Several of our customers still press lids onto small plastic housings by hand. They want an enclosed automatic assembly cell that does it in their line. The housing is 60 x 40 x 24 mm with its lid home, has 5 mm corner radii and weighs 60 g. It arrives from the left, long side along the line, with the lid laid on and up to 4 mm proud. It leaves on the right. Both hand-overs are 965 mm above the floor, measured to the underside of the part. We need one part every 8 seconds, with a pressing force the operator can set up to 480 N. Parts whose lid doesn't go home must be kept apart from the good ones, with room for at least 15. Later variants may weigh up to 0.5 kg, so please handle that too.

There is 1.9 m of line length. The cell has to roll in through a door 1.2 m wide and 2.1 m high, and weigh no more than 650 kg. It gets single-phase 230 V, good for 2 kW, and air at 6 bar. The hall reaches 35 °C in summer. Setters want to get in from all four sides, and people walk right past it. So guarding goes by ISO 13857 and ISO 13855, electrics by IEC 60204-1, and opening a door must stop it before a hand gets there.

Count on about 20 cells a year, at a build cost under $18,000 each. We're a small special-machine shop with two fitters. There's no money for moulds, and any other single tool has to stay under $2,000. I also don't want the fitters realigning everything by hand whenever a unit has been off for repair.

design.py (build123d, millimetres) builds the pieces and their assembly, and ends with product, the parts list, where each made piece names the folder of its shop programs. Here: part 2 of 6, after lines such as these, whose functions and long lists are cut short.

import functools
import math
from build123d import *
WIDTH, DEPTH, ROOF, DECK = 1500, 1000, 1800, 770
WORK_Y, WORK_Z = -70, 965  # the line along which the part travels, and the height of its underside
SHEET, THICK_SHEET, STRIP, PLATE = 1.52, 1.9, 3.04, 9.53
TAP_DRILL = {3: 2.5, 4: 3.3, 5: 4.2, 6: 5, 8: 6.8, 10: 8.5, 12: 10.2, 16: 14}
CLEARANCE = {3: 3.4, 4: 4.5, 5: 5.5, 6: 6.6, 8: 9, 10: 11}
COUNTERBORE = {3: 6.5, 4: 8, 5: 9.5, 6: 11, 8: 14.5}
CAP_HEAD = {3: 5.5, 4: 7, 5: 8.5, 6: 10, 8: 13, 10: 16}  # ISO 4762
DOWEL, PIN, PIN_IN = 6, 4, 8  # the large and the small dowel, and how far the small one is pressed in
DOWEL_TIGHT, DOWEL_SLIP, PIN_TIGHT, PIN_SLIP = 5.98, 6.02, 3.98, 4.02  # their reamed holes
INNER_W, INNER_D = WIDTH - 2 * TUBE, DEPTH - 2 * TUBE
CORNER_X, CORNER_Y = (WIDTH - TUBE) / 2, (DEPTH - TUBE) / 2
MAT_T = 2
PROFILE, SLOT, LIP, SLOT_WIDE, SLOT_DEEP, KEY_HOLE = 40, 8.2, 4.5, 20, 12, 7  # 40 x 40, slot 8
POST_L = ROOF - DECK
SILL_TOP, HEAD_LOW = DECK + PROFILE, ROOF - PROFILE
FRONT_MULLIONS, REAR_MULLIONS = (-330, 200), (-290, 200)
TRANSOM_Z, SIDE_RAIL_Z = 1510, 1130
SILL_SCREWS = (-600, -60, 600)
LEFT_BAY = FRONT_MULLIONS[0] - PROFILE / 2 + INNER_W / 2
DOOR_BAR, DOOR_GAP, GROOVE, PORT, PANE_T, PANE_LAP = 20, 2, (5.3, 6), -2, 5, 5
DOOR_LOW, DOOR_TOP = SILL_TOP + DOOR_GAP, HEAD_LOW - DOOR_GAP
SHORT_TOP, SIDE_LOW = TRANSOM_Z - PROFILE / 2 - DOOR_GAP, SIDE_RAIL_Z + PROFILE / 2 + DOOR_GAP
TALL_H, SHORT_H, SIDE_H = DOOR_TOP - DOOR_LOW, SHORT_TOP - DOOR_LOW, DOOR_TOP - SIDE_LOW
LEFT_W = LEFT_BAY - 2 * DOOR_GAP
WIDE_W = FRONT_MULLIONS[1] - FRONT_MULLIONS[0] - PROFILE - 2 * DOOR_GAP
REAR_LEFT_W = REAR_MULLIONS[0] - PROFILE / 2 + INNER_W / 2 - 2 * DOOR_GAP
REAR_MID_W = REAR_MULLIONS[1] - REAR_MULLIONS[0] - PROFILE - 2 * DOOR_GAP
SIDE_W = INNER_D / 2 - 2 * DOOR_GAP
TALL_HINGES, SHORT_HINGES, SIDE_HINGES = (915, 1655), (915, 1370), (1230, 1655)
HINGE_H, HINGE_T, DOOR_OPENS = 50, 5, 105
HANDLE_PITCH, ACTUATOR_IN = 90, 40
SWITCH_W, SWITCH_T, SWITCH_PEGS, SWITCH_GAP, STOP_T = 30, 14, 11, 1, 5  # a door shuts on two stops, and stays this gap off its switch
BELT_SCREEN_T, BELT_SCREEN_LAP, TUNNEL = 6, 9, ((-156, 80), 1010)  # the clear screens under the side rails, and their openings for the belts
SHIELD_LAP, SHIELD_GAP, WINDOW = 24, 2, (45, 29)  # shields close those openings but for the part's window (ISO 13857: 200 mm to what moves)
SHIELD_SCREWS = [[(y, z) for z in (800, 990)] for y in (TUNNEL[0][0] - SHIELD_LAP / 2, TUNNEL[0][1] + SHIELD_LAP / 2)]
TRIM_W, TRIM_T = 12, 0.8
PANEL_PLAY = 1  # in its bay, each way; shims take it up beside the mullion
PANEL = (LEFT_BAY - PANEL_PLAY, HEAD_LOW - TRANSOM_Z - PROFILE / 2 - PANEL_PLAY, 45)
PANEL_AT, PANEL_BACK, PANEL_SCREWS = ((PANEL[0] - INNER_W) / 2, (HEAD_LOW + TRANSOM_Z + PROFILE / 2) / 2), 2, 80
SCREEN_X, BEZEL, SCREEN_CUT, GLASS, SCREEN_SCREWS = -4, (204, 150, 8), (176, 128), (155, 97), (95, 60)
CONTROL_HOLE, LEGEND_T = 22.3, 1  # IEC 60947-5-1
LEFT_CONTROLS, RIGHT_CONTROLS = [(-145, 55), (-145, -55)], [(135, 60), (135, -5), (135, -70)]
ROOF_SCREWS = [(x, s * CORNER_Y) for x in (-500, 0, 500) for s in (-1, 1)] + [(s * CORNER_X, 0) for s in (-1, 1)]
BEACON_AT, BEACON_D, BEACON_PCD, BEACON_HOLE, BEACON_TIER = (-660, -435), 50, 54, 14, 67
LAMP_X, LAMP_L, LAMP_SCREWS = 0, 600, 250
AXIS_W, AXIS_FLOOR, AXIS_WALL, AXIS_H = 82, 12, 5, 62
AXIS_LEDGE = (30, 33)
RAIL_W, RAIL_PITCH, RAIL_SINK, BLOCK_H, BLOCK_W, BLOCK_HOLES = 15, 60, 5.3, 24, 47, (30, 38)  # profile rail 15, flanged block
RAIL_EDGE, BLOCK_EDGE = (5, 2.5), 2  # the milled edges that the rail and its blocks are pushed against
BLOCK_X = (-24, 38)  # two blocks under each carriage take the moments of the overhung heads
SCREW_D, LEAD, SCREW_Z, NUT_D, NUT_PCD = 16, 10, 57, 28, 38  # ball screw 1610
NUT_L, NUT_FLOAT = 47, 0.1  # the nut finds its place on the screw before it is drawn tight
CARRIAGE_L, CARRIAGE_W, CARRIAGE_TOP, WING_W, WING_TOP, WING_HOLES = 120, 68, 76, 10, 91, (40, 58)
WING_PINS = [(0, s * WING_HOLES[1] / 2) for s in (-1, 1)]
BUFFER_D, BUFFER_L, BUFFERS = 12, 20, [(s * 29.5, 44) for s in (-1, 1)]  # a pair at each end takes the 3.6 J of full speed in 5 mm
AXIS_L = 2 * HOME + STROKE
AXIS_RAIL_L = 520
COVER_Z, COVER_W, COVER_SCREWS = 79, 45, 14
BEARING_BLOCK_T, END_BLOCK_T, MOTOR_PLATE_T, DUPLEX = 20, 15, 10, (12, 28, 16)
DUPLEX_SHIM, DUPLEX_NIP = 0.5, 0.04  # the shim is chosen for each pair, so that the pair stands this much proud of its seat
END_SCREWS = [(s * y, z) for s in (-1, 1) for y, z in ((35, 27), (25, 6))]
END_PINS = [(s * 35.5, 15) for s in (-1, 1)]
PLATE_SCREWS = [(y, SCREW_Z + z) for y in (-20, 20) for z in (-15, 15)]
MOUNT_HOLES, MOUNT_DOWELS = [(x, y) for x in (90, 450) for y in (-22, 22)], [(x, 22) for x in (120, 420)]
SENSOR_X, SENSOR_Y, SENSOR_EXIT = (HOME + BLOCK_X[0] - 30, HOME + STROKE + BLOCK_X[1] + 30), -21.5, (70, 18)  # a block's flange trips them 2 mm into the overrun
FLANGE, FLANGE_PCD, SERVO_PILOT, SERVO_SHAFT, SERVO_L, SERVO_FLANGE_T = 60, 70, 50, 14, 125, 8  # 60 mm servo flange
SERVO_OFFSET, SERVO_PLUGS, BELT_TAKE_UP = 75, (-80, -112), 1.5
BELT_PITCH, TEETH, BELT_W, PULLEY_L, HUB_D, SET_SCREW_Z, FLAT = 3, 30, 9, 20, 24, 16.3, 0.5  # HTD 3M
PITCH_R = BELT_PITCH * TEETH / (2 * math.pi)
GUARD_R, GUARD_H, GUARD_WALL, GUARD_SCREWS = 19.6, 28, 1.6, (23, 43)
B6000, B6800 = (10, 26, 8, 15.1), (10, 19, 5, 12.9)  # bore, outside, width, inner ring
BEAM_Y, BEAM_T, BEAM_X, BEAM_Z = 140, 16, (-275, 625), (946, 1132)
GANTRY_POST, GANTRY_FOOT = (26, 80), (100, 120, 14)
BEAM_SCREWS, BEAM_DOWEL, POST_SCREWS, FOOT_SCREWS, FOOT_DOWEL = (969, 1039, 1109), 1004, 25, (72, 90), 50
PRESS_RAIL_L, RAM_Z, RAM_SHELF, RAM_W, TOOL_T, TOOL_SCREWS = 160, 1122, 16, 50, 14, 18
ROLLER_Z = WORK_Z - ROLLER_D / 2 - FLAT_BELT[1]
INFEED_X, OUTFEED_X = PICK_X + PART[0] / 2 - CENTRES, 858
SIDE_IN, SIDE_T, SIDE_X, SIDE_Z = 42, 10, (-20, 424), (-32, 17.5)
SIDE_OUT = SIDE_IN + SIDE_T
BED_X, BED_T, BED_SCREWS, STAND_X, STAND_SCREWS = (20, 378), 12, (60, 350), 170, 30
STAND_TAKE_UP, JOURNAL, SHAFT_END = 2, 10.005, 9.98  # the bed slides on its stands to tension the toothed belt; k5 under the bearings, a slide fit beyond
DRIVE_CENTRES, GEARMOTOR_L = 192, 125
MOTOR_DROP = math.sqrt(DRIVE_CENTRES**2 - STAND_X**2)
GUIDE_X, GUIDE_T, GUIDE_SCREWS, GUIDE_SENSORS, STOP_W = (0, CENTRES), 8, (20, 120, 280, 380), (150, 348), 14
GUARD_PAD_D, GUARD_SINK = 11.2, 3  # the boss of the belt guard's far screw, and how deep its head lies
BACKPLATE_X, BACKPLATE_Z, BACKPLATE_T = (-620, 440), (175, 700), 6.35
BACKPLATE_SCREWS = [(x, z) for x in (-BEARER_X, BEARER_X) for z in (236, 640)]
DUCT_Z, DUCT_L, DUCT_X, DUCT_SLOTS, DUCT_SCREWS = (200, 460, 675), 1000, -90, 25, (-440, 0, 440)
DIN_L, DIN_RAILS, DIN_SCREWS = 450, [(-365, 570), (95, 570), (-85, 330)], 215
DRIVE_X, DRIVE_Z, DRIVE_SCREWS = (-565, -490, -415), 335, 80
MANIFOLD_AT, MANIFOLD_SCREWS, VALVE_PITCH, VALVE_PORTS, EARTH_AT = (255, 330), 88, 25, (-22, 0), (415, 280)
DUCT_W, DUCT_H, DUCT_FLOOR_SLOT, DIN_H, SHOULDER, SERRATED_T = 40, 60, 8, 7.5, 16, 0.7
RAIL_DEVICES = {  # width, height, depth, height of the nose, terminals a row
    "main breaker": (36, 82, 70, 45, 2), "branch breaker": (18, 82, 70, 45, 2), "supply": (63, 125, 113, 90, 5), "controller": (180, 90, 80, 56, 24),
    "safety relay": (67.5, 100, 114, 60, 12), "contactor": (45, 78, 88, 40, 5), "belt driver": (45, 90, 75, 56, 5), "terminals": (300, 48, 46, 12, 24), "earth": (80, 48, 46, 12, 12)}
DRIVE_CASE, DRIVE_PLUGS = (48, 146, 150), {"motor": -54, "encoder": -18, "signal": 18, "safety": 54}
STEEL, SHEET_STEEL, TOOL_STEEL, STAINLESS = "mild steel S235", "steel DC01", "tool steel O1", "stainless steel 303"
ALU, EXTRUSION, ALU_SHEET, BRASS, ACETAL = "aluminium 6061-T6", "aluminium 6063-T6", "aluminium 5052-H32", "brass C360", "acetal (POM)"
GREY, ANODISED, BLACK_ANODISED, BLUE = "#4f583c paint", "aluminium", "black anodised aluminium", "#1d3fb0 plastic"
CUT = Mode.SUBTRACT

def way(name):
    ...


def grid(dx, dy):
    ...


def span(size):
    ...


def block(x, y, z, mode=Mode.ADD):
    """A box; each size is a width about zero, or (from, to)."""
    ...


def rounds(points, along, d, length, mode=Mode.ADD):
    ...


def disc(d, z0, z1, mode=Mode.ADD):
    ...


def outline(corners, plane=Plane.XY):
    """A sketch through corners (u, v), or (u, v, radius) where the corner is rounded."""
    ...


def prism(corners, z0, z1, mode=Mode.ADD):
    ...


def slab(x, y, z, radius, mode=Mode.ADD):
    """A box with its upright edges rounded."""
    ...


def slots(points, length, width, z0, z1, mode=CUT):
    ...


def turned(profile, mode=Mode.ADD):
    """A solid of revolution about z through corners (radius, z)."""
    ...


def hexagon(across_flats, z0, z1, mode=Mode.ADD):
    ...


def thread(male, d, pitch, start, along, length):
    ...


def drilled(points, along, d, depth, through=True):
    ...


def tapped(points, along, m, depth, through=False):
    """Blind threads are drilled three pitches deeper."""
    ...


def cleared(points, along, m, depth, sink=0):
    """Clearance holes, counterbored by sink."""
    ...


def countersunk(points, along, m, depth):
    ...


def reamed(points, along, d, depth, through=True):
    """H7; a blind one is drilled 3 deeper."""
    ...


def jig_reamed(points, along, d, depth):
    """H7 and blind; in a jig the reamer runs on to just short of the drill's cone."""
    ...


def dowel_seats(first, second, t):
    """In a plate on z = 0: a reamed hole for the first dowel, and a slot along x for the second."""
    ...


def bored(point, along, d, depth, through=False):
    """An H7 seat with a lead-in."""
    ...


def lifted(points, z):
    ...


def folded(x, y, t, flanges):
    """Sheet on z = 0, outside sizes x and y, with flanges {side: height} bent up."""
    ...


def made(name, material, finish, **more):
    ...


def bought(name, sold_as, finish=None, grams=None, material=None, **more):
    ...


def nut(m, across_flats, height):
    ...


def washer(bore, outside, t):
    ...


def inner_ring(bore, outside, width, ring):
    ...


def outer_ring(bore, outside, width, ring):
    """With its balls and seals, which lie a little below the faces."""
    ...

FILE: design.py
@bought("Air unit", "air service unit G1/4: shut-off, filter-regulator with back-flow, 24 V dump valve, and behind it a pressure switch with two outputs", "#b9bcc0 paint", 900, "aluminium")
def make_air_unit():
    with BuildPart() as unit:
        for x in (-46, 0, 46):
            slab((x - 22, x + 22), 44, (0, 52), 3)
        block(136, 26, (8, 44))
        rounds([(0, -22, 28)], "-Y", 38, 80)  # bowl
        rounds([(0, 22, 28), (46, 22, 28)], "+Y", 30, 38)  # setting knob, shut-off knob
        block((-58, -34), (22, 62), (12, 42))  # solenoid
        disc(40, 52, 70)  # gauge
        rounds([(68, 0, 28)], "+X", 12, 25)  # tail for the supply hose
        tapped([(s * 50, 0, 0) for s in (-1, 1)], "+Z", 5, 10)
    return unit.part


def gland(bore):
    """Drawn tight on what it holds."""
    with BuildPart() as body:
        hexagon(24, 0, 16)
        turned([(0, -10), (10, -10), (10, 16), (11, 16), (8, 25), (0, 25)])
        disc(bore, -10, 25, CUT)
        thread(True, 20, 1.5, (0, 0, 0), "-Z", 10)
    return body.part


@bought("Cord gland", "cable gland M20, 6 to 12 mm", "black plastic", 9, "pa6")
def make_cord_gland():
    return gland(10)


@bought("Hose gland", "cable gland M20 with an insert for three lines", "black plastic", 9, "pa6")
def make_hose_gland():
    return gland(12)


@bought("Gland nut", "lock nut M20 x 1.5 for a cable gland", "black plastic", 2, "pa6")
def make_gland_nut():
    thread(False, 20, 1.5, (0, 0, 0), "+Z", 6)
    return nut(20, 26, 6)


# ================================================================ Controls in the cabinet

@made("Backplate", ALU_SHEET, "aluminium")
def make_backplate():
    """x across, y the height above the floor; the devices sit on top."""
    with BuildPart() as plate:
        t = BACKPLATE_T
        slab(BACKPLATE_X, BACKPLATE_Z, (0, t), 5)
        cleared(lifted(BACKPLATE_SCREWS, t), "-Z", 6, t)
        ducts = [(DUCT_X + x, z) for z in DUCT_Z for x in DUCT_SCREWS]
        rails = [(x + s * DIN_SCREWS, z) for x, z in DIN_RAILS for s in (-1, 1)]
        drives = [(x, DRIVE_Z + s * DRIVE_SCREWS) for x in DRIVE_X for s in (-1, 1)]
        manifold = [(MANIFOLD_AT[0] + s * MANIFOLD_SCREWS, MANIFOLD_AT[1]) for s in (-1, 1)]
        tapped(lifted(ducts + rails + drives + manifold, t), "-Z", 4, t, through=True)
        tapped([(*EARTH_AT, t)], "-Z", 6, t, through=True)
    return plate.part


@bought("Wiring duct", "slotted wiring duct 40 x 60, 1 m", "#8e9296 plastic", 330, "pvc")
def make_wiring_duct():
    with BuildPart() as duct:
        block(DUCT_L, DUCT_W, (0, DUCT_H))
        block(DUCT_L, DUCT_W - 3, (2, DUCT_H), CUT)
        with Locations((0, 0, DUCT_H / 2 + 6)), GridLocations(DUCT_SLOTS, 1, DUCT_L // DUCT_SLOTS - 1, 1):
            Box(12, DUCT_W, DUCT_H - 12, mode=CUT)
        for s in (-1, 1):  # the bead that the lid clips over
            block(DUCT_L, (s * (DUCT_W / 2 - 1.5), s * (DUCT_W / 2 + 0.5)), (DUCT_H - 2, DUCT_H))
        left, middle, right = DUCT_SCREWS
        cleared([(middle, 0, 2)], "-Z", 4, 2)
        slots([(left, 0), (right, 0)], DUCT_FLOOR_SLOT, CLEARANCE[4], 0, 2)  # they take up the holes' scatter and the duct's growth when warm
    return duct.part


@bought("Duct lid", "lid for wiring duct 40, 1 m", "#8e9296 plastic", 90, "pvc")
def make_duct_lid():
    with BuildPart() as lid:
        w = DUCT_W / 2
        half = [(w + 1.7, 1.2), (w + 1.7, -5), (w + 0.8, -5), (w + 0.1, -2), (w + 0.6, -2), (w + 0.6, 0)]
        extrude(outline(half + [(-y, z) for y, z in half[::-1]], Plane.YZ), amount=DUCT_L / 2, both=True)
    return lid.part


@bought("Mounting rail", "top-hat rail 35 x 7.5, 450 long", "zinc steel", 150, "steel")
def make_mounting_rail():  # EN 60715
    with BuildPart() as rail:
        half = [(13.5, 0), (13.5, 6.5), (17.5, 6.5), (17.5, 7.5), (12.5, 7.5), (12.5, 1)]
        extrude(outline(half + [(-y, z) for y, z in half[::-1]], Plane.YZ), amount=DIN_L / 2, both=True)
        cleared([(s * DIN_SCREWS, 0, 1) for s in (-1, 1)], "-Z", 4, 1)
    return rail.part


def rail_device(w, h, deep, nose, ways):
    """A case that clips on the 35 mm rail, with a row of terminals on each shoulder; z = 0 is the rail's face."""
    block(w, h, (-4, deep - SHOULDER))
    block(w, nose, (deep - SHOULDER, deep))
    extrude(outline([(-17.5, 0), (17.5, 0), (17.5, -1), (17, -1), (18, -4), (-18, -4), (-17, -1), (-17.5, -1)], Plane.YZ), amount=w / 2, both=True, mode=CUT)
    rounds([((k + 0.5) * w / ways - w / 2, s * (h + nose) / 4, deep - SHOULDER) for k in range(ways) for s in (-1, 1)], "-Z", min(6, 0.6 * w / ways), 4, CUT)


@bought("Main breaker", "circuit breaker 2-pole C16 with 30 mA residual-current trip, 230 V", "white plastic", 220, "pa6")
def make_main_breaker():
    with BuildPart() as breaker:
        rail_device(*RAIL_DEVICES["main breaker"])
        block(30, (2, 10), (70, 78))
    return breaker.part


@bought("Branch breaker", "circuit breaker 1-pole and neutral C10, 230 V", "white plastic", 110, "pa6")
def make_branch_breaker():
    with BuildPart() as breaker:
        rail_device(*RAIL_DEVICES["branch breaker"])
        block(12, (2, 10), (70, 78))
    return breaker.part


@bought("Power supply", "rail power supply 230 V to 24 V 10 A, 240 W, safely separated", "aluminium", 1000, "aluminium")
def make_power_supply():
    with BuildPart() as supply:
        rail_device(*RAIL_DEVICES["supply"])
    return supply.part


@bought("Controller", "programmable controller 24 V 12 W, 40 inputs, 24 transistor outputs, 3 pulse channels", "#3a3d42 plastic", 750, "abs")
def make_controller():
    with BuildPart() as controller:
        rail_device(*RAIL_DEVICES["controller"])
        block((-80, -60), 16, (76, 80), CUT)  # screen port
    return controller.part


@bought("Safety relay", "two-channel safety relay 24 V 3 W, six safety contacts 6 A, 20 ms, manual reset, feedback loop", "yellow plastic", 400, "pa6")
def make_safety_relay():
    with BuildPart() as relay:
        rail_device(*RAIL_DEVICES["safety relay"])
    return relay.part


@bought("Contactor", "contactor 3-pole 18 A 230 V with one mirror contact, coil 24 V 3 W", "#55595e plastic", 330, "pa6")
def make_contactor():
    with BuildPart() as contactor:
        rail_device(*RAIL_DEVICES["contactor"])
    return contactor.part


@bought("Belt driver", "brushless motor driver 24 V 3 A with speed setting", "#25282c plastic", 180, "abs")
def make_belt_driver():
    with BuildPart() as driver:
        rail_device(*RAIL_DEVICES["belt driver"])
        disc(14, 75, 85)
    return driver.part


@bought("Terminal row", "distribution terminal block 24 V 24 A, 48 ways 2.5 mm2, 8 of them fused", "#9a9da0 plastic", 480, "pa6")
def make_terminal_row():
    with BuildPart() as row:
        rail_device(*RAIL_DEVICES["terminals"])
    return row.part


@bought("Earth terminals", "row of 24 protective earth terminals 2.5 mm2", "#8fc31f plastic", 200, "pa6")
def make_earth_terminals():
    with BuildPart() as row:
        rail_device(*RAIL_DEVICES["earth"])
    return row.part


@bought("Servo drive", "AC servo drive 230 V 400 W, 2.8 A, 8.5 A peak, with 24 V control supply, two-channel safe torque off, dynamic braking and limit inputs", "#2b2d31 plastic", 900, "abs")
def make_servo_drive():
    with BuildPart() as drive:
        w, h, deep = DRIVE_CASE
        block(w, 2 * DRIVE_SCREWS + 12, (0, 3))
        block(w, h, (3, deep))
        for x in (12, 18):
            block((x, x + 3), h, (3, 110), CUT)  # cooling fins
        for y in DRIVE_PLUGS.values():
            block(16, (y - 16, y + 16), (deep, deep + 10))
        cleared([(0, s * DRIVE_SCREWS, 3) for s in (-1, 1)], "-Z", 4, 3)
    return drive.part


@bought("Valve manifold", "manifold of six 5/2 solenoid valves 24 V 1 W, monostable, pilot checks with bleed buttons on the raising lines of lifts and press only, separate supply to the press valve, silencers, 6 mm push-in ports", "#c5c8cc paint", 1100, "aluminium")
def make_valve_manifold():
    with BuildPart() as manifold:
        block(190, 60, (0, 22))
        for k in range(6):
            x = (k - 2.5) * VALVE_PITCH
            block((x - 9, x + 9), (-40, 62), (22, 49))
            rounds([(x, y, 49) for y in VALVE_PORTS], "+Z", 12, 10)
            if k % 2 == 0:
                rounds([(x, 45, 49)], "+Z", 8, 6)  # bleed button
        cleared([(s * MANIFOLD_SCREWS, 0, 22) for s in (-1, 1)], "-Z", 4, 22)
    return manifold.part


@bought("Earth tag", "ring terminal M6, 2.5 mm2", "tin", 2, "copper")
def make_earth_tag():
    with BuildPart() as tag:
        disc(12, 0, 1)
        block(5, (-20, -4), (0, 1))
        block(5, (-20, -10), (0, 5))
        disc(6.4, 0, 1, CUT)
    return tag.part


@bought("Earth stud", "earth weld stud M6 x 12, flange 13, steel 4.8, copper plated", "copper plated steel", 3.2, STEEL)
def make_earth_stud():  # masked when its piece is coated
    with BuildPart() as stud:
        disc(13, 0, 1)
        disc(6, 1, 12)
        thread(True, 6, 1, (0, 0, 2), "+Z", 10)
    return stud.part


@bought("Serrated washer", "serrated washer DIN 6798 A 6.4, tinned", "tin", 0.4, "steel")
def make_serrated_washer():  # it bites through paint and oxide; drawn pressed flat
    return washer(6.4, 11, SERRATED_T)


@bought("Earth nut", "ISO7040 M6")
def make_earth_nut():
    return nut(6, 10, 7)


# ================================================================ Guard

def profile_section():
    """40 x 40 with four 8 mm slots, four corner voids and an M8 core."""
    face, floor = PROFILE / 2, PROFILE / 2 - SLOT_DEEP
    half = [(face + 1, SLOT / 2), (face - LIP, SLOT / 2), (face - LIP, SLOT_WIDE / 2), (floor + 3.4, SLOT_WIDE / 2), (floor, SLOT_WIDE / 2 - 3.4)]
    with BuildSketch() as section:
        RectangleRounded(PROFILE, PROFILE, 2)
        Circle(TAP_DRILL[8] / 2, mode=CUT)
        with PolarLocations(0, 4):
            Polygon(*[(x, -y) for x, y in half][::-1], *half, align=None, mode=CUT)
        with GridLocations(30, 30, 2, 2):
            Rectangle(5.6, 5.6, mode=CUT)
    return section.sketch


def guard_bar(length, keys_x=(), keys_y=(), ends=True):
    """Profile along z. Key holes reach the screws whose heads lie in its slots."""
    extrude(profile_section(), amount=length)
    if ends:
        tapped([(0, 0, 0)], "+Z", 8, 20)
        tapped([(0, 0, length)], "-Z", 8, 20)
    if keys_x:
        drilled([(PROFILE / 2, 0, z) for z in keys_x], "-X", KEY_HOLE, PROFILE)
    if keys_y:
        drilled([(0, PROFILE / 2, z) for z in keys_y], "-Y", KEY_HOLE, PROFILE)


@made("Corner post", EXTRUSION, ANODISED)
def make_corner_post():
    with BuildPart() as post:
        guard_bar(POST_L, (PROFILE / 2, TRANSOM_Z - DECK, POST_L - PROFILE / 2), (SIDE_RAIL_Z - DECK, POST_L - PROFILE / 2), ends=False)
    return post.part


@made("Mullion", EXTRUSION, ANODISED)
def make_mullion():
    with BuildPart() as mullion:
        guard_bar(HEAD_LOW - SILL_TOP, (TRANSOM_Z - SILL_TOP,))
    return mullion.part


@made("Transom", EXTRUSION, ANODISED)
def make_transom():
    with BuildPart() as transom:
        guard_bar(LEFT_BAY)
    return transom.part


@made("Side rail", EXTRUSION, ANODISED)
def make_side_rail():
    with BuildPart() as rail:
        guard_bar(INNER_D)
    return rail.part


def long_rail(mullions, screws=()):
    with BuildPart() as rail:
        guard_bar(INNER_W, keys_y=[x + INNER_W / 2 for x in mullions])
        if screws:
            tops = [(0, PROFILE / 2, x + INNER_W / 2) for x in screws]
            drilled(tops, "-Y", CLEARANCE[8], PROFILE)
            drilled(tops, "-Y", CAP_HEAD[8] + 0.5, LIP + 1, through=False)
    return rail.part


@made("Front head rail", EXTRUSION, ANODISED)
def make_front_head_rail():
    return long_rail(FRONT_MULLIONS)


@made("Rear head rail", EXTRUSION, ANODISED)
def make_rear_head_rail():
    return long_rail(REAR_MULLIONS)


@made("Front sill", EXTRUSION, ANODISED)
def make_front_sill():
    return long_rail(FRONT_MULLIONS, SILL_SCREWS)


@made("Rear sill", EXTRUSION, ANODISED)
def make_rear_sill():
    return long_rail(REAR_MULLIONS, SILL_SCREWS)


@bought("Post cap", "end cap for profile 40 x 40", "black plastic", 6, "pa6")
def make_post_cap():
    with BuildPart() as cap:
        slab(PROFILE, PROFILE, (0, 4), 2)
        disc(TAP_DRILL[8] + 0.09, -8, 0)  # ribbed plug
    return cap.part


def trim_section():
    """The face lies on y = 0; two barbed legs spring in behind the slot's lips."""
    leg = SLOT / 2 - 0.1
    half = [(TRIM_W / 2, -TRIM_T), (TRIM_W / 2, 0), (leg, 0), (leg, LIP), (leg + 0.45, LIP), (leg - 0.3, LIP + 2), (leg - TRIM_T, LIP + 2), (leg - TRIM_T, 0)]
    return outline(half + [(-x, y) for x, y in half[::-1]])


def slot_cover(length):
    with BuildPart() as cover:
        extrude(trim_section(), amount=length, dir=(0, 0, 1))
    return cover.part


@made("Foot slot cover", "PVC", BLUE)
def make_foot_slot_cover():
    return slot_cover(TALL_HINGES[0] - HINGE_H / 2 - DECK)


@made("Mullion end slot cover", "PVC", BLUE)
def make_mullion_end_slot_cover():
    return slot_cover(TALL_HINGES[0] - HINGE_H / 2 - SILL_TOP)


@made("Tall door slot cover", "PVC", BLUE)
def make_tall_door_slot_cover():
    return slot_cover(TALL_HINGES[1] - TALL_HINGES[0] - HINGE_H)


@made("Short door slot cover", "PVC", BLUE)
def make_short_door_slot_cover():
    return slot_cover(SHORT_HINGES[1] - SHORT_HINGES[0] - HINGE_H)


@made("Side door slot cover", "PVC", BLUE)
def make_side_door_slot_cover():
    return slot_cover(SIDE_HINGES[1] - SIDE_HINGES[0] - HINGE_H)


@made("Side foot slot cover", "PVC", BLUE)
def make_side_foot_slot_cover():
    return slot_cover(SIDE_HINGES[0] - HINGE_H / 2 - DECK)


@made("Mullion slot cover", "PVC", BLUE)
def make_mullion_slot_cover():
    return slot_cover(HEAD_LOW - SILL_TOP)


@made("Transom slot cover", "PVC", BLUE)
def make_transom_slot_cover():
    return slot_cover(LEFT_BAY)


@made("Side rail slot cover", "PVC", BLUE)
def make_side_rail_slot_cover():
    return slot_cover(INNER_D)


@made("Long rail slot cover", "PVC", BLUE)
def make_long_rail_slot_cover():
    return slot_cover(INNER_W)


def door_section():
    """20 x 20 with a glazing groove toward +x and an M5 screw port."""
    with BuildSketch() as section:
        RectangleRounded(DOOR_BAR, DOOR_BAR, 1)
        with Locations((DOOR_BAR / 2, 0)):
            Rectangle(2 * GROOVE[1], GROOVE[0], mode=CUT)
        with Locations((PORT, 0)):
            Circle(TAP_DRILL[5] / 2, mode=CUT)
    return section.sketch


def stile(height, hinges=(), handle=()):
    with BuildPart() as bar:
        extrude(door_section(), amount=height)
        countersunk([(-DOOR_BAR / 2, 0, z) for z in (DOOR_BAR / 2 + PORT, height - DOOR_BAR / 2 - PORT)], "+X", 5, DOOR_BAR - GROOVE[1])
        if hinges:
            tapped([(0, -DOOR_BAR / 2, z) for z in hinges], "+Y", 5, DOOR_BAR, through=True)
        if handle:
            cleared([(0, -DOOR_BAR / 2, height / 2 + z) for z in handle], "+Y", 4, DOOR_BAR)
    return bar.part


@made("Tall hinge stile", EXTRUSION, ANODISED)
def make_tall_hinge_stile():
    return stile(TALL_H, hinges=[z - DOOR_LOW for z in TALL_HINGES])


@made("Short hinge stile", EXTRUSION, ANODISED)
def make_short_hinge_stile():
    return stile(SHORT_H, hinges=[z - DOOR_LOW for z in SHORT_HINGES])


@made("Side hinge stile", EXTRUSION, ANODISED)
def make_side_hinge_stile():
    return stile(SIDE_H, hinges=[z - SIDE_LOW for z in SIDE_HINGES])


@made("Tall closing stile", EXTRUSION, ANODISED)
def make_tall_closing_stile():
    return stile(TALL_H, handle=[0])


@made("Short closing stile", EXTRUSION, ANODISED)
def make_short_closing_stile():
    return stile(SHORT_H, handle=[0])


@made("Side closing stile", EXTRUSION, ANODISED)
def make_side_closing_stile():
    return stile(SIDE_H, handle=span(HANDLE_PITCH))


def door_rail(door_width):
    with BuildPart() as bar:
        length = door_width - 2 * DOOR_BAR
        extrude(door_section(), amount=length)
        tapped([(PORT, 0, 0)], "+Z", 5, 18)
        tapped([(PORT, 0, length)], "-Z", 5, 18)
        tapped([(PORT, DOOR_BAR / 2, z) for z in (ACTUATOR_IN, length - ACTUATOR_IN)], "-Y", 5, 13)
    return bar.part


@made("Left door rail", EXTRUSION, ANODISED)
def make_left_door_rail():
    return door_rail(LEFT_W)


@made("Wide door rail", EXTRUSION, ANODISED)
def make_wide_door_rail():
    return door_rail(WIDE_W)


@made("Rear left door rail", EXTRUSION, ANODISED)
def make_rear_left_door_rail():
    return door_rail(REAR_LEFT_W)


@made("Rear middle door rail", EXTRUSION, ANODISED)
def make_rear_middle_door_rail():
    return door_rail(REAR_MID_W)


@made("Side door rail", EXTRUSION, ANODISED)
def make_side_door_rail():
    return door_rail(SIDE_W)


def pane(door_width, door_height):
    with BuildPart() as sheet:
        less = 2 * (DOOR_BAR - PANE_LAP)
        slab(door_width - less, (0, door_height - less), PANE_T, 2)
    return sheet.part


@made("Left pane", "acrylic", "clear")
def make_left_pane():
    return pane(LEFT_W, SHORT_H)


@made("Wide pane", "acrylic", "clear")
def make_wide_pane():
    return pane(WIDE_W, TALL_H)


@made("Rear left pane", "acrylic", "clear")
def make_rear_left_pane():
    return pane(REAR_LEFT_W, TALL_H)


@made("Rear middle pane", "acrylic", "clear")
def make_rear_middle_pane():
    return pane(REAR_MID_W, TALL_H)


@made("Side pane", "acrylic", "clear")
def make_side_pane():
    return pane(SIDE_W, SIDE_H)


@made("Belt screen", "acrylic", "clear")
def make_belt_screen():
    """x along the wall, y the height above the floor; it stands on the mat, with a rubber strip on each edge that lies in a slot."""
    with BuildPart() as sheet:
        (front, back), top = TUNNEL
        half, low, high = INNER_D / 2 + BELT_SCREEN_LAP, DECK + MAT_T, SIDE_RAIL_Z - PROFILE / 2 + BELT_SCREEN_LAP
        prism([(-half, low, 2), (front, low, 2), (front, top, 20), (back, top, 20), (back, low, 2), (half, low, 2), (half, high, 2), (-half, high, 2)], *span(BELT_SCREEN_T))
        cleared(lifted(sum(SHIELD_SCREWS, []), BELT_SCREEN_T / 2), "-Z", 4, BELT_SCREEN_T)
    return sheet.part


def edge_strip(length):
    """The screen's edge lies on y = 0 and its sheet toward +y."""
    with BuildPart() as strip:
        grip = BELT_SCREEN_T / 2 - 0.05
        half = [(SLOT / 2, -1), (SLOT / 2, BELT_SCREEN_LAP), (grip, BELT_SCREEN_LAP), (grip, 0)]
        prism(half + [(-x, y) for x, y in half[::-1]], 0, length)
    return strip.part


@bought("Post edge strip", "glazing channel for slot 8 and 6 mm sheet, cut to 338", "black rubber", 12, "rubber")
def make_post_edge_strip():
    return edge_strip(SIDE_RAIL_Z - PROFILE / 2 - DECK - MAT_T)


@bought("Rail edge strip", "glazing channel for slot 8 and 6 mm sheet, cut to 920", "black rubber", 32, "rubber")
def make_rail_edge_strip():
    return edge_strip(INNER_D)


SHIELD_Z, SHIELD_JOINT = (DECK + MAT_T + 1, TUNNEL[1] + SHIELD_LAP), SIDE_OUT + 2 + SHIELD_GAP
SHIELD_X = CORNER_X + (BELT_SCREEN_T + PANE_T) / 2


@made("Front shield", "acrylic", "clear")
def make_front_shield():  # reaches over and under the conveyor; with both shields off, the conveyor draws out through the wall
    with BuildPart() as sheet:
        slab((TUNNEL[0][0] - SHIELD_LAP, WORK_Y + SHIELD_JOINT), SHIELD_Z, PANE_T, 3)
        block((WORK_Y - SHIELD_JOINT, WORK_Y + SHIELD_JOINT), (ROLLER_Z + SIDE_Z[0] - SHIELD_GAP, ROLLER_Z + SIDE_Z[1] + GUIDE_T + SHIELD_GAP), PANE_T, CUT)
        slab((WORK_Y - WINDOW[0] / 2, WORK_Y + WINDOW[0] / 2), (WORK_Z, WORK_Z + WINDOW[1]), PANE_T, 2, CUT)
        cleared(lifted(SHIELD_SCREWS[0], PANE_T / 2), "-Z", 4, PANE_T)
    return sheet.part


def back_shield(drive_x):
    """Notched for the guard of the toothed belt, which crosses the wall at a slant."""
    with BuildPart() as sheet:
        z = ROLLER_Z - MOTOR_DROP * (abs(drive_x) - SHIELD_X) / STAND_X
        half = GUARD_R * DRIVE_CENTRES / STAND_X + 2 * SHIELD_GAP
        slab((WORK_Y + SHIELD_JOINT + 1, TUNNEL[0][1] + SHIELD_LAP), SHIELD_Z, PANE_T, 3)
        slab((WORK_Y, WORK_Y + SIDE_OUT + SIDE_T + GUARD_H + SHIELD_GAP), (round(z - half), round(z + half)), PANE_T, 2, CUT)
        cleared(lifted(SHIELD_SCREWS[1], PANE_T / 2), "-Z", 4, PANE_T)
    return sheet.part


@made("Infeed back shield", "acrylic", "clear")
def make_infeed_back_shield():
    return back_shield(INFEED_X)


@made("Outfeed back shield", "acrylic", "clear")
def make_outfeed_back_shield():
    return back_shield(OUTFEED_X)


HINGE = "profile hinge 40/20, 50 high, stop at 105 degrees"
POST_LEAF_SCREW, DOOR_LEAF_SCREW = (PROFILE + DOOR_GAP) / 2, (DOOR_BAR + DOOR_GAP) / 2


@bought("Hinge post leaf", HINGE, "#6f7475 paint", 55, "zinc")
def make_hinge_post_leaf():
    """The pin is the z axis; the leaves lie on y = HINGE_T."""
    with BuildPart() as leaf:
        stop = math.radians(DOOR_OPENS)
        prism([(0, 0), (0, HINGE_T), (-31, HINGE_T), (-31, 0), (-12, 0), (9 * math.cos(stop), -9 * math.sin(stop))], *span(HINGE_H))
        disc(2 * HINGE_T, *span(HINGE_H))
        disc(2 * HINGE_T + 0.4, -8, 8, CUT)
        disc(5, -8, 8)
        countersunk([(-POST_LEAF_SCREW, 0, 0)], "+Y", 5, HINGE_T)
    return leaf.part


@bought("Hinge door leaf", HINGE, "#6f7475 paint", 35, "zinc")
def make_hinge_door_leaf():
    with BuildPart() as leaf:
        block((0, 20), (0, HINGE_T), HINGE_H)
        disc(2 * HINGE_T + 0.4, *span(HINGE_H), CUT)
        disc(2 * HINGE_T, -7.95, 7.95)
        block((0, 6), (0, HINGE_T), 15.9)
        disc(5.1, -8, 8, CUT)
        countersunk([(DOOR_LEAF_SCREW, 0, 0)], "+Y", 5, HINGE_T)
    return leaf.part


@bought("Bow handle", "bow handle 90 mm, M4", "aluminium", 22, "aluminium")
def make_bow_handle():
    with BuildPart() as handle:
        end = HANDLE_PITCH / 2
        bow = [(-end - 5, 0), (-end - 5, 30, 12), (end + 5, 30, 12), (end + 5, 0), (end - 5, 0), (end - 5, 23, 5), (5 - end, 23, 5), (5 - end, 0)]
        extrude(outline(bow, Plane.XZ), amount=5, both=True)
        tapped([(s * end, 0, 0) for s in (-1, 1)], "+Z", 4, 11)
    return handle.part


@bought("Finger pull", "finger pull 30 mm, M4", "aluminium", 9, "aluminium")
def make_finger_pull():
    with BuildPart() as pull:
        extrude(outline([(-5, 0), (5, 0), (5, 11), (9, 11), (9, 15), (-9, 15), (-9, 11), (-5, 11)], Plane.YZ), amount=15, both=True)
        tapped([(0, 0, 0)], "+Z", 4, 11)
    return pull.part


SWITCH_RISE = DOOR_BAR / 2 + PORT + DOOR_GAP + PROFILE / 2  # from the actuator up to the rail's slot
ACTUATOR_L, ACTUATOR_SINK = PROFILE - DOOR_BAR - SWITCH_GAP, 6


@bought("Door switch", "coded magnetic safety switch 24 V, 2 channels, 30 N holding magnet, M12 plugs in and out", "#b7bcc0 plastic", 55, "pbt")
def make_door_switch():
    with BuildPart() as switch:
        slab(SWITCH_W, (-SWITCH_RISE - 10, 10), (0, SWITCH_T), 3)
        rounds([(s * SWITCH_PEGS, 0, 0) for s in (-1, 1)], "-Z", SLOT - 0.4, SHEET)  # pegs keep it from turning
        cleared([(0, 0, SWITCH_T)], "-Z", 5, SWITCH_T)
    return switch.part


@bought("Switch actuator", "coded magnet 15 x 19 for the safety switch", "#b7bcc0 plastic", 12, "pbt")
def make_switch_actuator():
    with BuildPart() as actuator:
        disc(15, 0, ACTUATOR_L)
        cleared([(0, 0, ACTUATOR_L)], "-Z", 5, ACTUATOR_L, sink=ACTUATOR_SINK)
    return actuator.part


@bought("Door stop", "door stop for profile 40, slot 8, die-cast, with a rubber pad for a 20 mm door", "#b7bcc0 paint", 45, "zinc")
def make_door_stop():
    with BuildPart() as part:
        slab(DOOR_BAR, (-SWITCH_RISE - 10, 10), (0, STOP_T), 3)
        block(DOOR_BAR, SLOT - 0.4, (-2, 0))  # key
        rounds([(0, -SWITCH_RISE, 0)], "-Z", 14, PROFILE - DOOR_BAR)
        cleared([(0, 0, STOP_T)], "-Z", 5, STOP_T + 2)
    return part.part


BEACON_SCREWS = [(BEACON_PCD / 2 * math.cos(math.radians(a)), BEACON_PCD / 2 * math.sin(math.radians(a))) for a in (90, 210, 330)]


@made("Roof sheet", ALU_SHEET, "#b9a99a paint")
def make_roof_sheet():
    with BuildPart() as roof:
        t = THICK_SHEET
        slab(WIDTH - 10, DEPTH - 10, (0, t), 3)
        for x, y in grid(WIDTH, DEPTH):
            slab((x - PROFILE - 1, x + PROFILE + 1), (y - PROFILE - 1, y + PROFILE + 1), (0, t), 2, CUT)
        cleared(lifted(ROOF_SCREWS, t), "-Z", 5, t)
        cleared([(BEACON_AT[0] + x, BEACON_AT[1] + y, t) for x, y in BEACON_SCREWS] + [(LAMP_X, s * LAMP_SCREWS, t) for s in (-1, 1)], "-Z", 4, t)
        drilled([(*BEACON_AT, t)], "-Z", BEACON_HOLE, t)
    return roof.part


BEACON, BEACON_BASE = "stack light 50 mm, red, amber, green, LED 24 V 3 W, with buzzer and folding foot, brass inserts M4", 105


@bought("Stack light base", BEACON, "#5f6652 plastic", 210, "abs")
def make_stack_light_base():
    with BuildPart() as base:
        r = BEACON_D / 2
        turned([(5, 0), (35, 0), (35, 8), (11, 14), (9, 30), (16, 32), (16, 54), (r, 60), (r, BEACON_BASE), (5, BEACON_BASE)])
        disc(12, BEACON_BASE - 1, BEACON_BASE + 3 * BEACON_TIER - 12)
        rounds([(-19, 0, 43)], "+X", 20, 38)  # the knuckle of the foot
        for z in (82, 87, 92):
            block((12, r), (-r, 0), (z, z + 3), CUT)  # the buzzer's slots
        disc(BEACON_HOLE - 0.2, -5, 0)  # bush for the cable
        disc(10, -5, BEACON_BASE - 1, CUT)
        for k in (1, 2):
            disc(BEACON_D + 0.6, BEACON_BASE + k * BEACON_TIER - 4, BEACON_BASE + k * BEACON_TIER)
        tapped(lifted(BEACON_SCREWS, 0), "+Z", 4, 6.8)
    return base.part


def lens(height, closed=False):
    with BuildPart() as tier:
        disc(BEACON_D, 0, height)
        if closed:
            fillet(tier.edges().sort_by(Axis.Z)[-1], 8)
        disc(BEACON_D - 5, 0, height - 4 * closed, CUT)
    return tier.part


@bought("Green lens", BEACON, "#a6f21e plastic", 30, "pc")
def make_green_lens():
    return lens(BEACON_TIER - 4)


@bought("Amber lens", BEACON, "#f2540f plastic", 30, "pc")
def make_amber_lens():
    return lens(BEACON_TIER - 4)


@bought("Red lens", BEACON, "#a50d12 plastic", 35, "pc")
def make_red_lens():
    return lens(BEACON_TIER + 2, closed=True)


@bought("Cell lamp", "LED batten 24 V 10 W, 600 long, brass inserts M4", "white plastic", 260, "pc")
def make_cell_lamp():
    with BuildPart() as lamp:
        extrude(outline([(-14, 0), (14, 0), (14, -32, 12), (-14, -32, 12)], Plane.XZ), amount=LAMP_L / 2, both=True)
        tapped([(0, s * LAMP_SCREWS, 0) for s in (-1, 1)], "-Z", 4, 8)
    return lamp.part


@made("Operator panel", SHEET_STEEL, GREY)
def make_operator_panel():
    """The face lies on z = 0, y points down and the flanges point inward."""
    with BuildPart() as panel:
        w, h, deep = PANEL
        folded(w, h, SHEET, dict.fromkeys(("+Y", "-Y", "+X", "-X"), deep))
        slab((SCREEN_X - SCREEN_CUT[0] / 2, SCREEN_X + SCREEN_CUT[0] / 2), SCREEN_CUT[1], (0, SHEET), 1, CUT)
        cleared([(SCREEN_X + x, y, 0) for x, y in grid(2 * SCREEN_SCREWS[0], 2 * SCREEN_SCREWS[1])], "+Z", 4, SHEET)
        drilled([(x, -z, 0) for x, z in LEFT_CONTROLS + RIGHT_CONTROLS], "+Z", CONTROL_HOLE, SHEET)
        for s, inward in ((1, "-X"), (-1, "+X")):
            cleared([(s * w / 2, y, PROFILE / 2 - PANEL_BACK) for y in (-PANEL_SCREWS, PANEL_SCREWS)], inward, 5, SHEET)
    return panel.part


@bought("Panel shim", "shim washer 5.3 x 15, 0.5 to 1.5 thick to suit", "zinc steel", 1.2, "steel")
def make_panel_shim():
    return washer(5.3, 15, PANEL_PLAY)


SCREEN = "colour touch screen 204 x 150, 24 V 8 W, brass inserts M4"

@bought("Screen case", SCREEN, "#141c18 plastic", 560, "abs")
def make_screen_case():
    with BuildPart() as case:
        slab(BEZEL[0], BEZEL[1], (0, BEZEL[2]), 5)
        block(SCREEN_CUT[0] - 2, SCREEN_CUT[1] - 2, (-34, 0))
        block(*GLASS, (BEZEL[2] - 3, BEZEL[2]), CUT)
        tapped(lifted(grid(2 * SCREEN_SCREWS[0], 2 * SCREEN_SCREWS[1]), 0), "+Z", 4, 5.2)
    return case.part


@bought("Screen glass", SCREEN, "#3c5a5c plastic", 70, "glass")
def make_screen_glass():
    with BuildPart() as glass:
        block(*GLASS, (BEZEL[2] - 3, BEZEL[2] - 1))
    return glass.part


def control_barrel():
    """The 22 mm barrel of a panel control; the panel's face is z = 0."""
    disc(22, -16, 0)
    thread(True, 22, 1.5, (0, 0, 0), "-Z", 16)


PUSH_BUTTON = "push button 22 mm, momentary, flush, 1 NO and 1 NC, 24 V"


@bought("Button bezel", PUSH_BUTTON, "chrome", 14, "zinc")
def make_button_bezel():
    with BuildPart() as bezel:
        turned([(0, 0), (11, 0), (11, LEGEND_T), (14.75, LEGEND_T), (14.75, 9), (13, 11), (11.3, 11), (11.3, 4), (0, 4)])
        control_barrel()
    return bezel.part


@bought("Legend plate", PUSH_BUTTON, "black plastic", 1, "pc")
def make_legend_plate():
    with BuildPart() as plate:
        prism([(-15, -15, 14), (15, -15, 14), (15, 26, 2), (-15, 26, 2)], 0, LEGEND_T)
        disc(CONTROL_HOLE, 0, LEGEND_T, CUT)
    return plate.part


def button_cap():
    with BuildPart() as cap:
        disc(22.4, 4, 11)
    return cap.part


@bought("Stop cap", PUSH_BUTTON, "#4a1410 plastic", 2, "pc")
def make_stop_cap():
    return button_cap()


@bought("Start cap", PUSH_BUTTON, "#0c4a1c plastic", 2, "pc")
def make_start_cap():
    return button_cap()


@bought("Reset cap", PUSH_BUTTON, "black plastic", 2, "pc")
def make_reset_cap():
    return button_cap()


@bought("Pilot lamp", "pilot lamp 22 mm, green LED 24 V", "#4df05a plastic", 18, "pc")
def make_pilot_lamp():
    with BuildPart() as lamp:
        turned([(0, 0), (14.75, 0), (14.75, 5), (13, 5), (13, 14, 5), (0, 14)])
        control_barrel()
    return lamp.part


@bought("Emergency stop", "latching emergency stop, red mushroom 40 on a 22 mm barrel, 2 NC, 24 V", "#8e0f14 plastic", 30, "pa6")
def make_emergency_stop():
    with BuildPart() as button:
        turned([(0, 0), (14.75, 0), (14.75, 11), (11, 11), (11, 20), (20, 24), (20, 36, 4), (0, 39)])
        control_barrel()
    return button.part


@bought("Contact block", "fixing ring M22 x 1.5 with terminal block for a panel control", "#3c3f44 plastic", 24, "pa6")
def make_contact_block():
    with BuildPart() as contacts:
        disc(29, -18, 0)
        block(28, 36, (-44, -18))
        disc(22, -17, 0, CUT)
        thread(False, 22, 1.5, (0, 0, 0), "-Z", 17)
    return contacts.part


# ================================================================ Screw axis, used three times

def axis_section(stock=0):
    """With stock, as it is extruded: more on the underside, and a raised land where the rail's seat and edge are milled."""
    half = [(AXIS_W / 2, -stock), (AXIS_W / 2, AXIS_H), (AXIS_W / 2 - AXIS_WALL, AXIS_H), (AXIS_W / 2 - AXIS_WALL, AXIS_LEDGE[1]), AXIS_LEDGE, (AXIS_LEDGE[0], AXIS_FLOOR)]
    near, far, top = -RAIL_W / 2 if stock else RAIL_W / 2, RAIL_W / 2 + RAIL_EDGE[0], AXIS_FLOOR + RAIL_EDGE[1]
    edge = [(far, AXIS_FLOOR), (far, top), (near - stock, top), (near - stock, AXIS_FLOOR)]
    return half + edge + [(-y, z) for y, z in half[::-1]]


def rail_holes(length):
    count = int((length - 12) // RAIL_PITCH) + 1
    return [(k - (count - 1) / 2) * RAIL_PITCH for k in range(count)]


def axis_base():
    """Underside, rail seat and both ends are milled true to each other; dowels place it, and the blocks on its ends."""
    extrude(outline(axis_section(), Plane.YZ), amount=AXIS_L, dir=(1, 0, 0))
    tapped([(AXIS_L / 2 + x, 0, 0) for x in rail_holes(AXIS_RAIL_L)], "+Z", 4, AXIS_FLOOR, through=True)
    tapped([(x, SENSOR_Y, 0) for x in SENSOR_X], "+Z", 3, AXIS_FLOOR, through=True)
    reamed(lifted(MOUNT_DOWELS, 0), "+Z", DOWEL_TIGHT, AXIS_FLOOR)
    drilled([(SENSOR_EXIT[0], -AXIS_W / 2, SENSOR_EXIT[1])], "+Y", 9, AXIS_W / 2 - AXIS_LEDGE[0])
    for x, inward in ((0, "+X"), (AXIS_L, "-X")):
        tapped([(x, y, z) for y, z in END_SCREWS], inward, 5, 12)
        jig_reamed([(x, y, z) for y, z in END_PINS], inward, PIN_TIGHT, PIN_IN)


@made("Axis base", EXTRUSION, ANODISED)
def make_axis_base():
    with BuildPart() as base:
        axis_base()
        tapped(lifted(MOUNT_HOLES, 0), "+Z", 6, AXIS_FLOOR, through=True)
    return base.part


@made("Shuttle base", EXTRUSION, BLACK_ANODISED)
def make_shuttle_base():
    with BuildPart() as base:
        axis_base()
        cleared(lifted(MOUNT_HOLES, 0), "+Z", 5, AXIS_FLOOR)
    return base.part


def rail_section(length, play, mode=Mode.ADD):
    w, waist = RAIL_W / 2 + play, 5.5 + play
    half = [(w, -play), (w, 6.75), (waist, 8.7), (waist, 10.2), (w, 12), (w, RAIL_W + play)]
    extrude(outline(half + [(-y, z) for y, z in half[::-1]], Plane.YZ), amount=length / 2, both=True, mode=mode)


def profile_rail(length):
    with BuildPart() as rail:
        rail_section(length, 0)
        cleared([(x, 0, RAIL_W) for x in rail_holes(length)], "-Z", 4, RAIL_W, sink=RAIL_SINK)
    return rail.part


def rail_block():
    with BuildPart() as carriage:
        block(61.4, 31, (4.3, BLOCK_H - 1))  # end caps and seals
        block(39.4, 32, (4.3, BLOCK_H))
        block(39.4, BLOCK_W, (BLOCK_H - 8.9, BLOCK_H))
        rail_section(62, 0.1, CUT)
        tapped(lifted(grid(*BLOCK_HOLES), BLOCK_H), "-Z", 5, 8.9, through=True)
    return carriage.part


AXIS_RAIL, PRESS_RAIL = (f"profile rail and carriage 15, flanged, {length} long, 11.4 kN" for length in (AXIS_RAIL_L, PRESS_RAIL_L))


@bought("Axis rail", AXIS_RAIL, "ground steel", 750, "bearing steel")
def make_axis_rail():
    return profile_rail(AXIS_RAIL_L)


@bought("Axis rail block", AXIS_RAIL, "ground steel", 170, "bearing steel")
def make_axis_rail_block():
    return rail_block()


BALL_SCREW = f"ball screw and nut 16 x 10, thread {AXIS_L + 4:.0f} long, 10.8 kN"
SHOULDER_X = DUPLEX[2] - BEARING_BLOCK_T
PLATE_X = -BEARING_BLOCK_T - MOTOR_PLATE_T
PULLEY_GAP = 2
BLOCK_SCREWS = [(x + u, v) for x in BLOCK_X for u, v in grid(*BLOCK_HOLES)]
NUT_SCREWS = grid(NUT_PCD / math.sqrt(2), NUT_PCD / math.sqrt(2))
FLANGE_SCREWS = grid(FLANGE_PCD / math.sqrt(2), FLANGE_PCD / math.sqrt(2))


def shaft_flat(d, z0, z1):
    """The flat for a pulley's set screw, toward +y."""
    block(d, (d / 2 - FLAT, d), (z0, z1), CUT)


@bought("Ball screw", BALL_SCREW, "bright steel", 820, "bearing steel")
def make_ball_screw():
    with BuildPart() as screw:
        end = PLATE_X - PULLEY_GAP - PULLEY_L - 1
        disc(SCREW_D, SHOULDER_X, AXIS_L)
        disc(DUPLEX[0], PLATE_X, SHOULDER_X)
        disc(10, end, PLATE_X)
        disc(B6000[0], AXIS_L, AXIS_L + B6000[2])
        disc(9.6, AXIS_L + B6000[2], AXIS_L + B6000[2] + 1.1)  # circlip groove
        disc(B6000[0], AXIS_L + B6000[2] + 1.1, AXIS_L + 11)
        shaft_flat(10, end, end + 12)
        thread(True, DUPLEX[0], 1, (0, 0, PLATE_X), "+Z", MOTOR_PLATE_T + 1)
    return screw.part


@bought("Ball nut", BALL_SCREW, "grey steel", 241, "bearing steel")
def make_ball_nut():
    with BuildPart() as nut:
        disc(48, -10, 0)
        block(48, 40, (-10, 0), Mode.INTERSECT)
        disc(NUT_D - 0.02, 0, NUT_L)
        disc(SCREW_D + 0.1, -10, NUT_L, CUT)
        cleared(lifted(NUT_SCREWS, 0), "-Z", 5, 10)
    return nut.part


ANGULAR_PAIR = "duplex pair of angular contact ball bearings 7001, 12 x 28 x 16, sealed"


@bought("Duplex bearing inner", ANGULAR_PAIR, "bright steel", 15, "bearing steel")
def make_duplex_bearing_inner():
    return inner_ring(*DUPLEX, 17.1)


@bought("Duplex bearing outer", ANGULAR_PAIR, "bright steel", 30, "bearing steel")
def make_duplex_bearing_outer():
    return outer_ring(*DUPLEX, 17.1)


@bought("Bearing shim", "shim ring DIN 988, 20 x 28, 0.5 to 0.75 thick to suit", "bright steel", 1.2, "steel")
def make_bearing_shim():
    return washer(20, DUPLEX[1] - 0.1, DUPLEX_SHIM)


@bought("Bearing lock nut", "self-locking bearing nut M12 x 1", "black steel", 11, "steel")
def make_bearing_lock_nut():
    with BuildPart() as nut:
        disc(17, 0, 1)
        hexagon(17, 1, 8)
        disc(DUPLEX[0], 0, 8, CUT)
        thread(False, DUPLEX[0], 1, (0, 0, 0), "+Z", 8)
    return nut.part


@bought("Circlip", "external circlip DIN 471, 10 x 1", "black steel", 0.4, "spring steel", flexible=True)
def make_circlip():
    with BuildPart() as clip:
        disc(13.2, 0, 1)
        block(8, (5, 8.3), (0, 1))
        disc(9.6, 0, 1, CUT)
        block(1.5, (0, 9), (0, 1), CUT)
    return clip.part


@made("Carriage", ALU, ANODISED)
def make_carriage():
    with BuildPart() as carriage:
        low = AXIS_FLOOR + BLOCK_H
        block(CARRIAGE_L, CARRIAGE_W, (low, WING_TOP))
        block(CARRIAGE_L, (BLOCK_W / 2, CARRIAGE_W / 2), (low - BLOCK_EDGE, low))
        block(CARRIAGE_L, CARRIAGE_W - 2 * WING_W, (CARRIAGE_TOP, WING_TOP), CUT)  # the cover strip runs between the wings
        drilled([(-CARRIAGE_L / 2, 0, SCREW_Z)], "+X", SCREW_D + 2, CARRIAGE_L)
        bored((-CARRIAGE_L / 2, 0, SCREW_Z), "+X", NUT_D + NUT_FLOAT, NUT_L + 1)
        tapped([(-CARRIAGE_L / 2, y, SCREW_Z + z) for y, z in NUT_SCREWS], "+X", 5, 12)
        cleared(lifted(BLOCK_SCREWS, CARRIAGE_TOP), "-Z", 5, CARRIAGE_TOP - low, sink=7)
        tapped(lifted(grid(*WING_HOLES), WING_TOP), "-Z", 5, 12)
        reamed(lifted(WING_PINS, WING_TOP), "-Z", PIN_TIGHT, PIN_IN, through=False)
    return carriage.part


def end_piece(thickness, inward):
    """A block across the end of the base, its inner face on x = 0."""
    s = way(inward).X
    block((0, -s * thickness), AXIS_W, (0, COVER_Z))
    tapped([(-s * thickness / 2, y, COVER_Z) for y in (-COVER_SCREWS, COVER_SCREWS)], "-Z", 3, 6)
    tapped([(0, y, z) for y, z in BUFFERS], "-X" if s > 0 else "+X", 4, 7.5)
    reamed([(min(0, -s * thickness), y, z) for y, z in END_PINS], "+X", PIN_SLIP, thickness)


@made("Bearing block", ALU, ANODISED)
def make_bearing_block():
    with BuildPart() as housing:
        x = -BEARING_BLOCK_T
        end_piece(BEARING_BLOCK_T, "+X")
        drilled([(x, 0, SCREW_Z)], "+X", 23, BEARING_BLOCK_T)
        bored((x, 0, SCREW_Z), "+X", DUPLEX[1], DUPLEX[2] + DUPLEX_SHIM - DUPLEX_NIP)  # the motor plate clamps the outer rings
        cleared([(x, y, z) for y, z in END_SCREWS], "+X", 5, BEARING_BLOCK_T, sink=5.5)
        tapped([(x, y, z) for y, z in PLATE_SCREWS], "+X", 5, 13)
    return housing.part


@made("End block", ALU, ANODISED)
def make_end_block():
    with BuildPart() as housing:
        end_piece(END_BLOCK_T, "-X")
        bored((0, 0, SCREW_Z), "+X", B6000[1], END_BLOCK_T - 2.5)  # the bearing floats in it
        cleared([(END_BLOCK_T, y, z) for y, z in END_SCREWS], "-X", 5, END_BLOCK_T, sink=5.5)
    return housing.part


@made("Motor plate", ALU, ANODISED)
def make_motor_plate():
    """The screw is on the z axis, the servo toward +x; its slots tension the belt. The plate also clamps the duplex bearing."""
    with BuildPart() as plate:
        t = MOTOR_PLATE_T
        slab((-AXIS_W / 2, SERVO_OFFSET + FLANGE / 2 + 4), FLANGE + 2, (0, t), 4)
        slots([(SERVO_OFFSET, 0)], SERVO_PILOT + 0.2 + 2 * BELT_TAKE_UP, SERVO_PILOT + 0.2, 0, t)
        slots([(SERVO_OFFSET + x, y) for x, y in FLANGE_SCREWS], CLEARANCE[5] + 2 * BELT_TAKE_UP, CLEARANCE[5], 0, t)
        drilled([(0, 0, t)], "-Z", 23, t)
        cleared([(y, z - SCREW_Z, t) for y, z in PLATE_SCREWS], "-Z", 5, t, sink=5.5)
        tapped([(x, 0, t) for x in GUARD_SCREWS], "-Z", 4, t, through=True)
    return plate.part


@made("Axis cover", ALU_SHEET, ANODISED)
def make_axis_cover():
    with BuildPart() as cover:
        slab((-BEARING_BLOCK_T, AXIS_L + END_BLOCK_T), COVER_W, (0, THICK_SHEET), 2)
        cleared([(x, y, THICK_SHEET) for x in (-BEARING_BLOCK_T / 2, AXIS_L + END_BLOCK_T / 2) for y in (-COVER_SCREWS, COVER_SCREWS)], "-Z", 3, THICK_SHEET)
    return cover.part


@bought("Long buffer", "urethane buffer 12 x 20, 90 Shore A, M4 stud", "black rubber", 4, "urethane on steel")
def make_long_buffer():
    with BuildPart() as part:
        disc(BUFFER_D, 0, BUFFER_L)
        disc(4, -6, 0)
        thread(True, 4, 0.7, (0, 0, 0), "-Z", 6)
    return part.part


@bought("Axis sensor", "inductive proximity sensor 24 V 10 mA, flat, 2.5 mm range, lead with M8 plug", "yellow plastic", 8, "pbt")
def make_axis_sensor():
    with BuildPart() as sensor:
        block(24, 10, (0, 4))
        block((4, 12), 10, (4, 13.5))
        cleared([(0, 0, 4)], "-Z", 3, 4)
    return sensor.part


SERVO = "AC servo motor 230 V 400 W, 60 flange, 1.27 N m, 3.8 N m peak, 3000 rpm, 17-bit encoder"


@bought("Servo case", SERVO, "#15181c paint", 1000, "aluminium")
def make_servo_case():
    with BuildPart() as case:
        slab(FLANGE, FLANGE, (-98, -SERVO_FLANGE_T), 14)
        slab(FLANGE - 4, FLANGE - 4, (-SERVO_L, -98), 14)  # encoder
        rounds(lifted(FLANGE_SCREWS, 0), "-Z", 11, SERVO_L, CUT)  # room for the screws' heads and their key
        slab(FLANGE, FLANGE, (-SERVO_FLANGE_T, 0), 4)
        disc(SERVO_PILOT, 0, 3)
        for z in SERVO_PLUGS:
            block((FLANGE / 2 - 3, FLANGE / 2 + 12), 18, (z - 9, z + 9))  # power and encoder plugs
        disc(32.4, -85.05, -14.95, CUT)
        disc(SERVO_SHAFT + 0.1, -110, 3, CUT)
        cleared(lifted(FLANGE_SCREWS, 0), "-Z", 5, SERVO_FLANGE_T)
    return case.part


@bought("Servo rotor", SERVO, "bright steel", 350, "steel")
def make_servo_rotor():
    with BuildPart() as rotor:
        disc(SERVO_SHAFT, -108, 32)
        disc(32, -85, -15)
        shaft_flat(SERVO_SHAFT, 20, 32)
    return rotor.part


def pulley(bore):
    with BuildPart() as wheel:
        tip = PITCH_R - 0.381
        with BuildSketch(Plane.XY.offset(1.2)):
            Circle(tip)
            with PolarLocations(tip, TEETH):
                Rectangle(2.6, 2.1, mode=CUT)
        extrude(amount=10.3)
        disc(32, 0, 1.2)
        disc(32, 11.5, 12.7)
        disc(HUB_D, 12.7, PULLEY_L)
        disc(bore, 0, PULLEY_L, CUT)
        rounds([(0, 0, SET_SCREW_Z)], "+Y", 4, HUB_D / 2, CUT)
        thread(False, 4, 0.7, (0, bore / 2, SET_SCREW_Z), "+Y", (HUB_D - bore) / 2)
    return wheel.part


@bought("Pulley bore 10", "timing pulley HTD 3M, 30 teeth, 9 mm belt, bore 10", "aluminium", 25, "aluminium 6061")
def make_pulley_bore_10():
    return pulley(10)


@bought("Pulley bore 14", "timing pulley HTD 3M, 30 teeth, 9 mm belt, bore 14", "aluminium", 21, "aluminium 6061")
def make_pulley_bore_14():
    return pulley(SERVO_SHAFT)


def timing_belt(centres):
    def on_pitch_line(s, out):
        half, r = centres + math.pi * PITCH_R, PITCH_R + out
        turn = max(s % half - centres, 0) / PITCH_R
        x, y = min(s % half, centres) + r * math.sin(turn), r * math.cos(turn)
        return (x, y) if s < half else (centres - x, -y)

    tooth = [(-0.9, -0.36), (-0.5, -1.5), (0.5, -1.5), (0.9, -0.36)]
    inside = [on_pitch_line((k + 0.5) * BELT_PITCH + u, out) for k in range(round(2 * centres / BELT_PITCH) + TEETH) for u, out in tooth]
    with BuildPart() as belt:
        slots([(centres / 2, 0)], centres + 2 * (PITCH_R + 0.8), 2 * (PITCH_R + 0.8), 1.85, 1.85 + BELT_W, Mode.ADD)
        prism(inside, 0, PULLEY_L, CUT)
    return belt.part


@bought("Axis belt", "timing belt round-tooth 3 mm, 9 wide, endless, 240 long, 80 teeth", "black rubber", 5, "rubber", flexible=True)
def make_axis_belt():
    return timing_belt(SERVO_OFFSET)


def belt_guard(centres, screws, back=0, slotted=()):
    """A cup over the belt; back is the thickness of a plate that closes it. The slotted screws move with the belt's take-up."""
    with BuildPart() as guard:
        slots([(centres / 2, 0)], centres + 2 * GUARD_R, 2 * GUARD_R, back, GUARD_H, Mode.ADD)
        slots([(centres / 2, 0)], centres + 2 * (GUARD_R - GUARD_WALL), 2 * (GUARD_R - GUARD_WALL), back, GUARD_H - GUARD_WALL)
        rounds([(x, 0, back) for x in screws], "+Z", 9, GUARD_H - back)
        cleared([(x, 0, GUARD_H) for x in screws], "-Z", 4, GUARD_H - back)
        for x in slotted:
            for d, z, mode in ((GUARD_PAD_D, back, Mode.ADD), (CLEARANCE[4], back, CUT), (COUNTERBORE[4], GUARD_H - GUARD_SINK, CUT)):
                slots([(x, 0)], d + 2 * STAND_TAKE_UP, d, z, GUARD_H, mode)
    return guard.part


@made("Axis belt guard", "PA12", "#2c3034 plastic")
def make_axis_belt_guard():
    return belt_guard(SERVO_OFFSET, GUARD_SCREWS)


# ================================================================ Gantry and heads

GANTRY_POST_H = BEAM_Z[1] - DECK - GANTRY_FOOT[2]


@made("Gantry foot", ALU, ANODISED)
def make_gantry_foot():
    with BuildPart() as foot:
        w, d, t = GANTRY_FOOT
        slab(w, d, (0, t), 6)
        cleared(lifted(grid(*FOOT_SCREWS), t), "-Z", 8, t)
        cleared([(0, s * POST_SCREWS, 0) for s in (-1, 1)], "+Z", 8, t, sink=8.5)
        reamed([(0, 0, t)], "-Z", DOWEL_SLIP, t)
        dowel_seats((0, -FOOT_DOWEL), (0, FOOT_DOWEL), t)
    return foot.part


@made("Gantry post", ALU, ANODISED)
def make_gantry_post():
    with BuildPart() as post:
        low, front = DECK + GANTRY_FOOT[2], -GANTRY_POST[1] / 2
        block(*GANTRY_POST, (0, GANTRY_POST_H))
        tapped([(0, s * POST_SCREWS, 0) for s in (-1, 1)], "+Z", 8, 22)
        jig_reamed([(0, 0, 0)], "+Z", DOWEL_TIGHT, 12)
        tapped([(0, front, z - low) for z in BEAM_SCREWS], "+Y", 8, 20)
        reamed([(0, front, BEAM_DOWEL - low)], "+Y", DOWEL_TIGHT, 12, through=False)
    return post.part
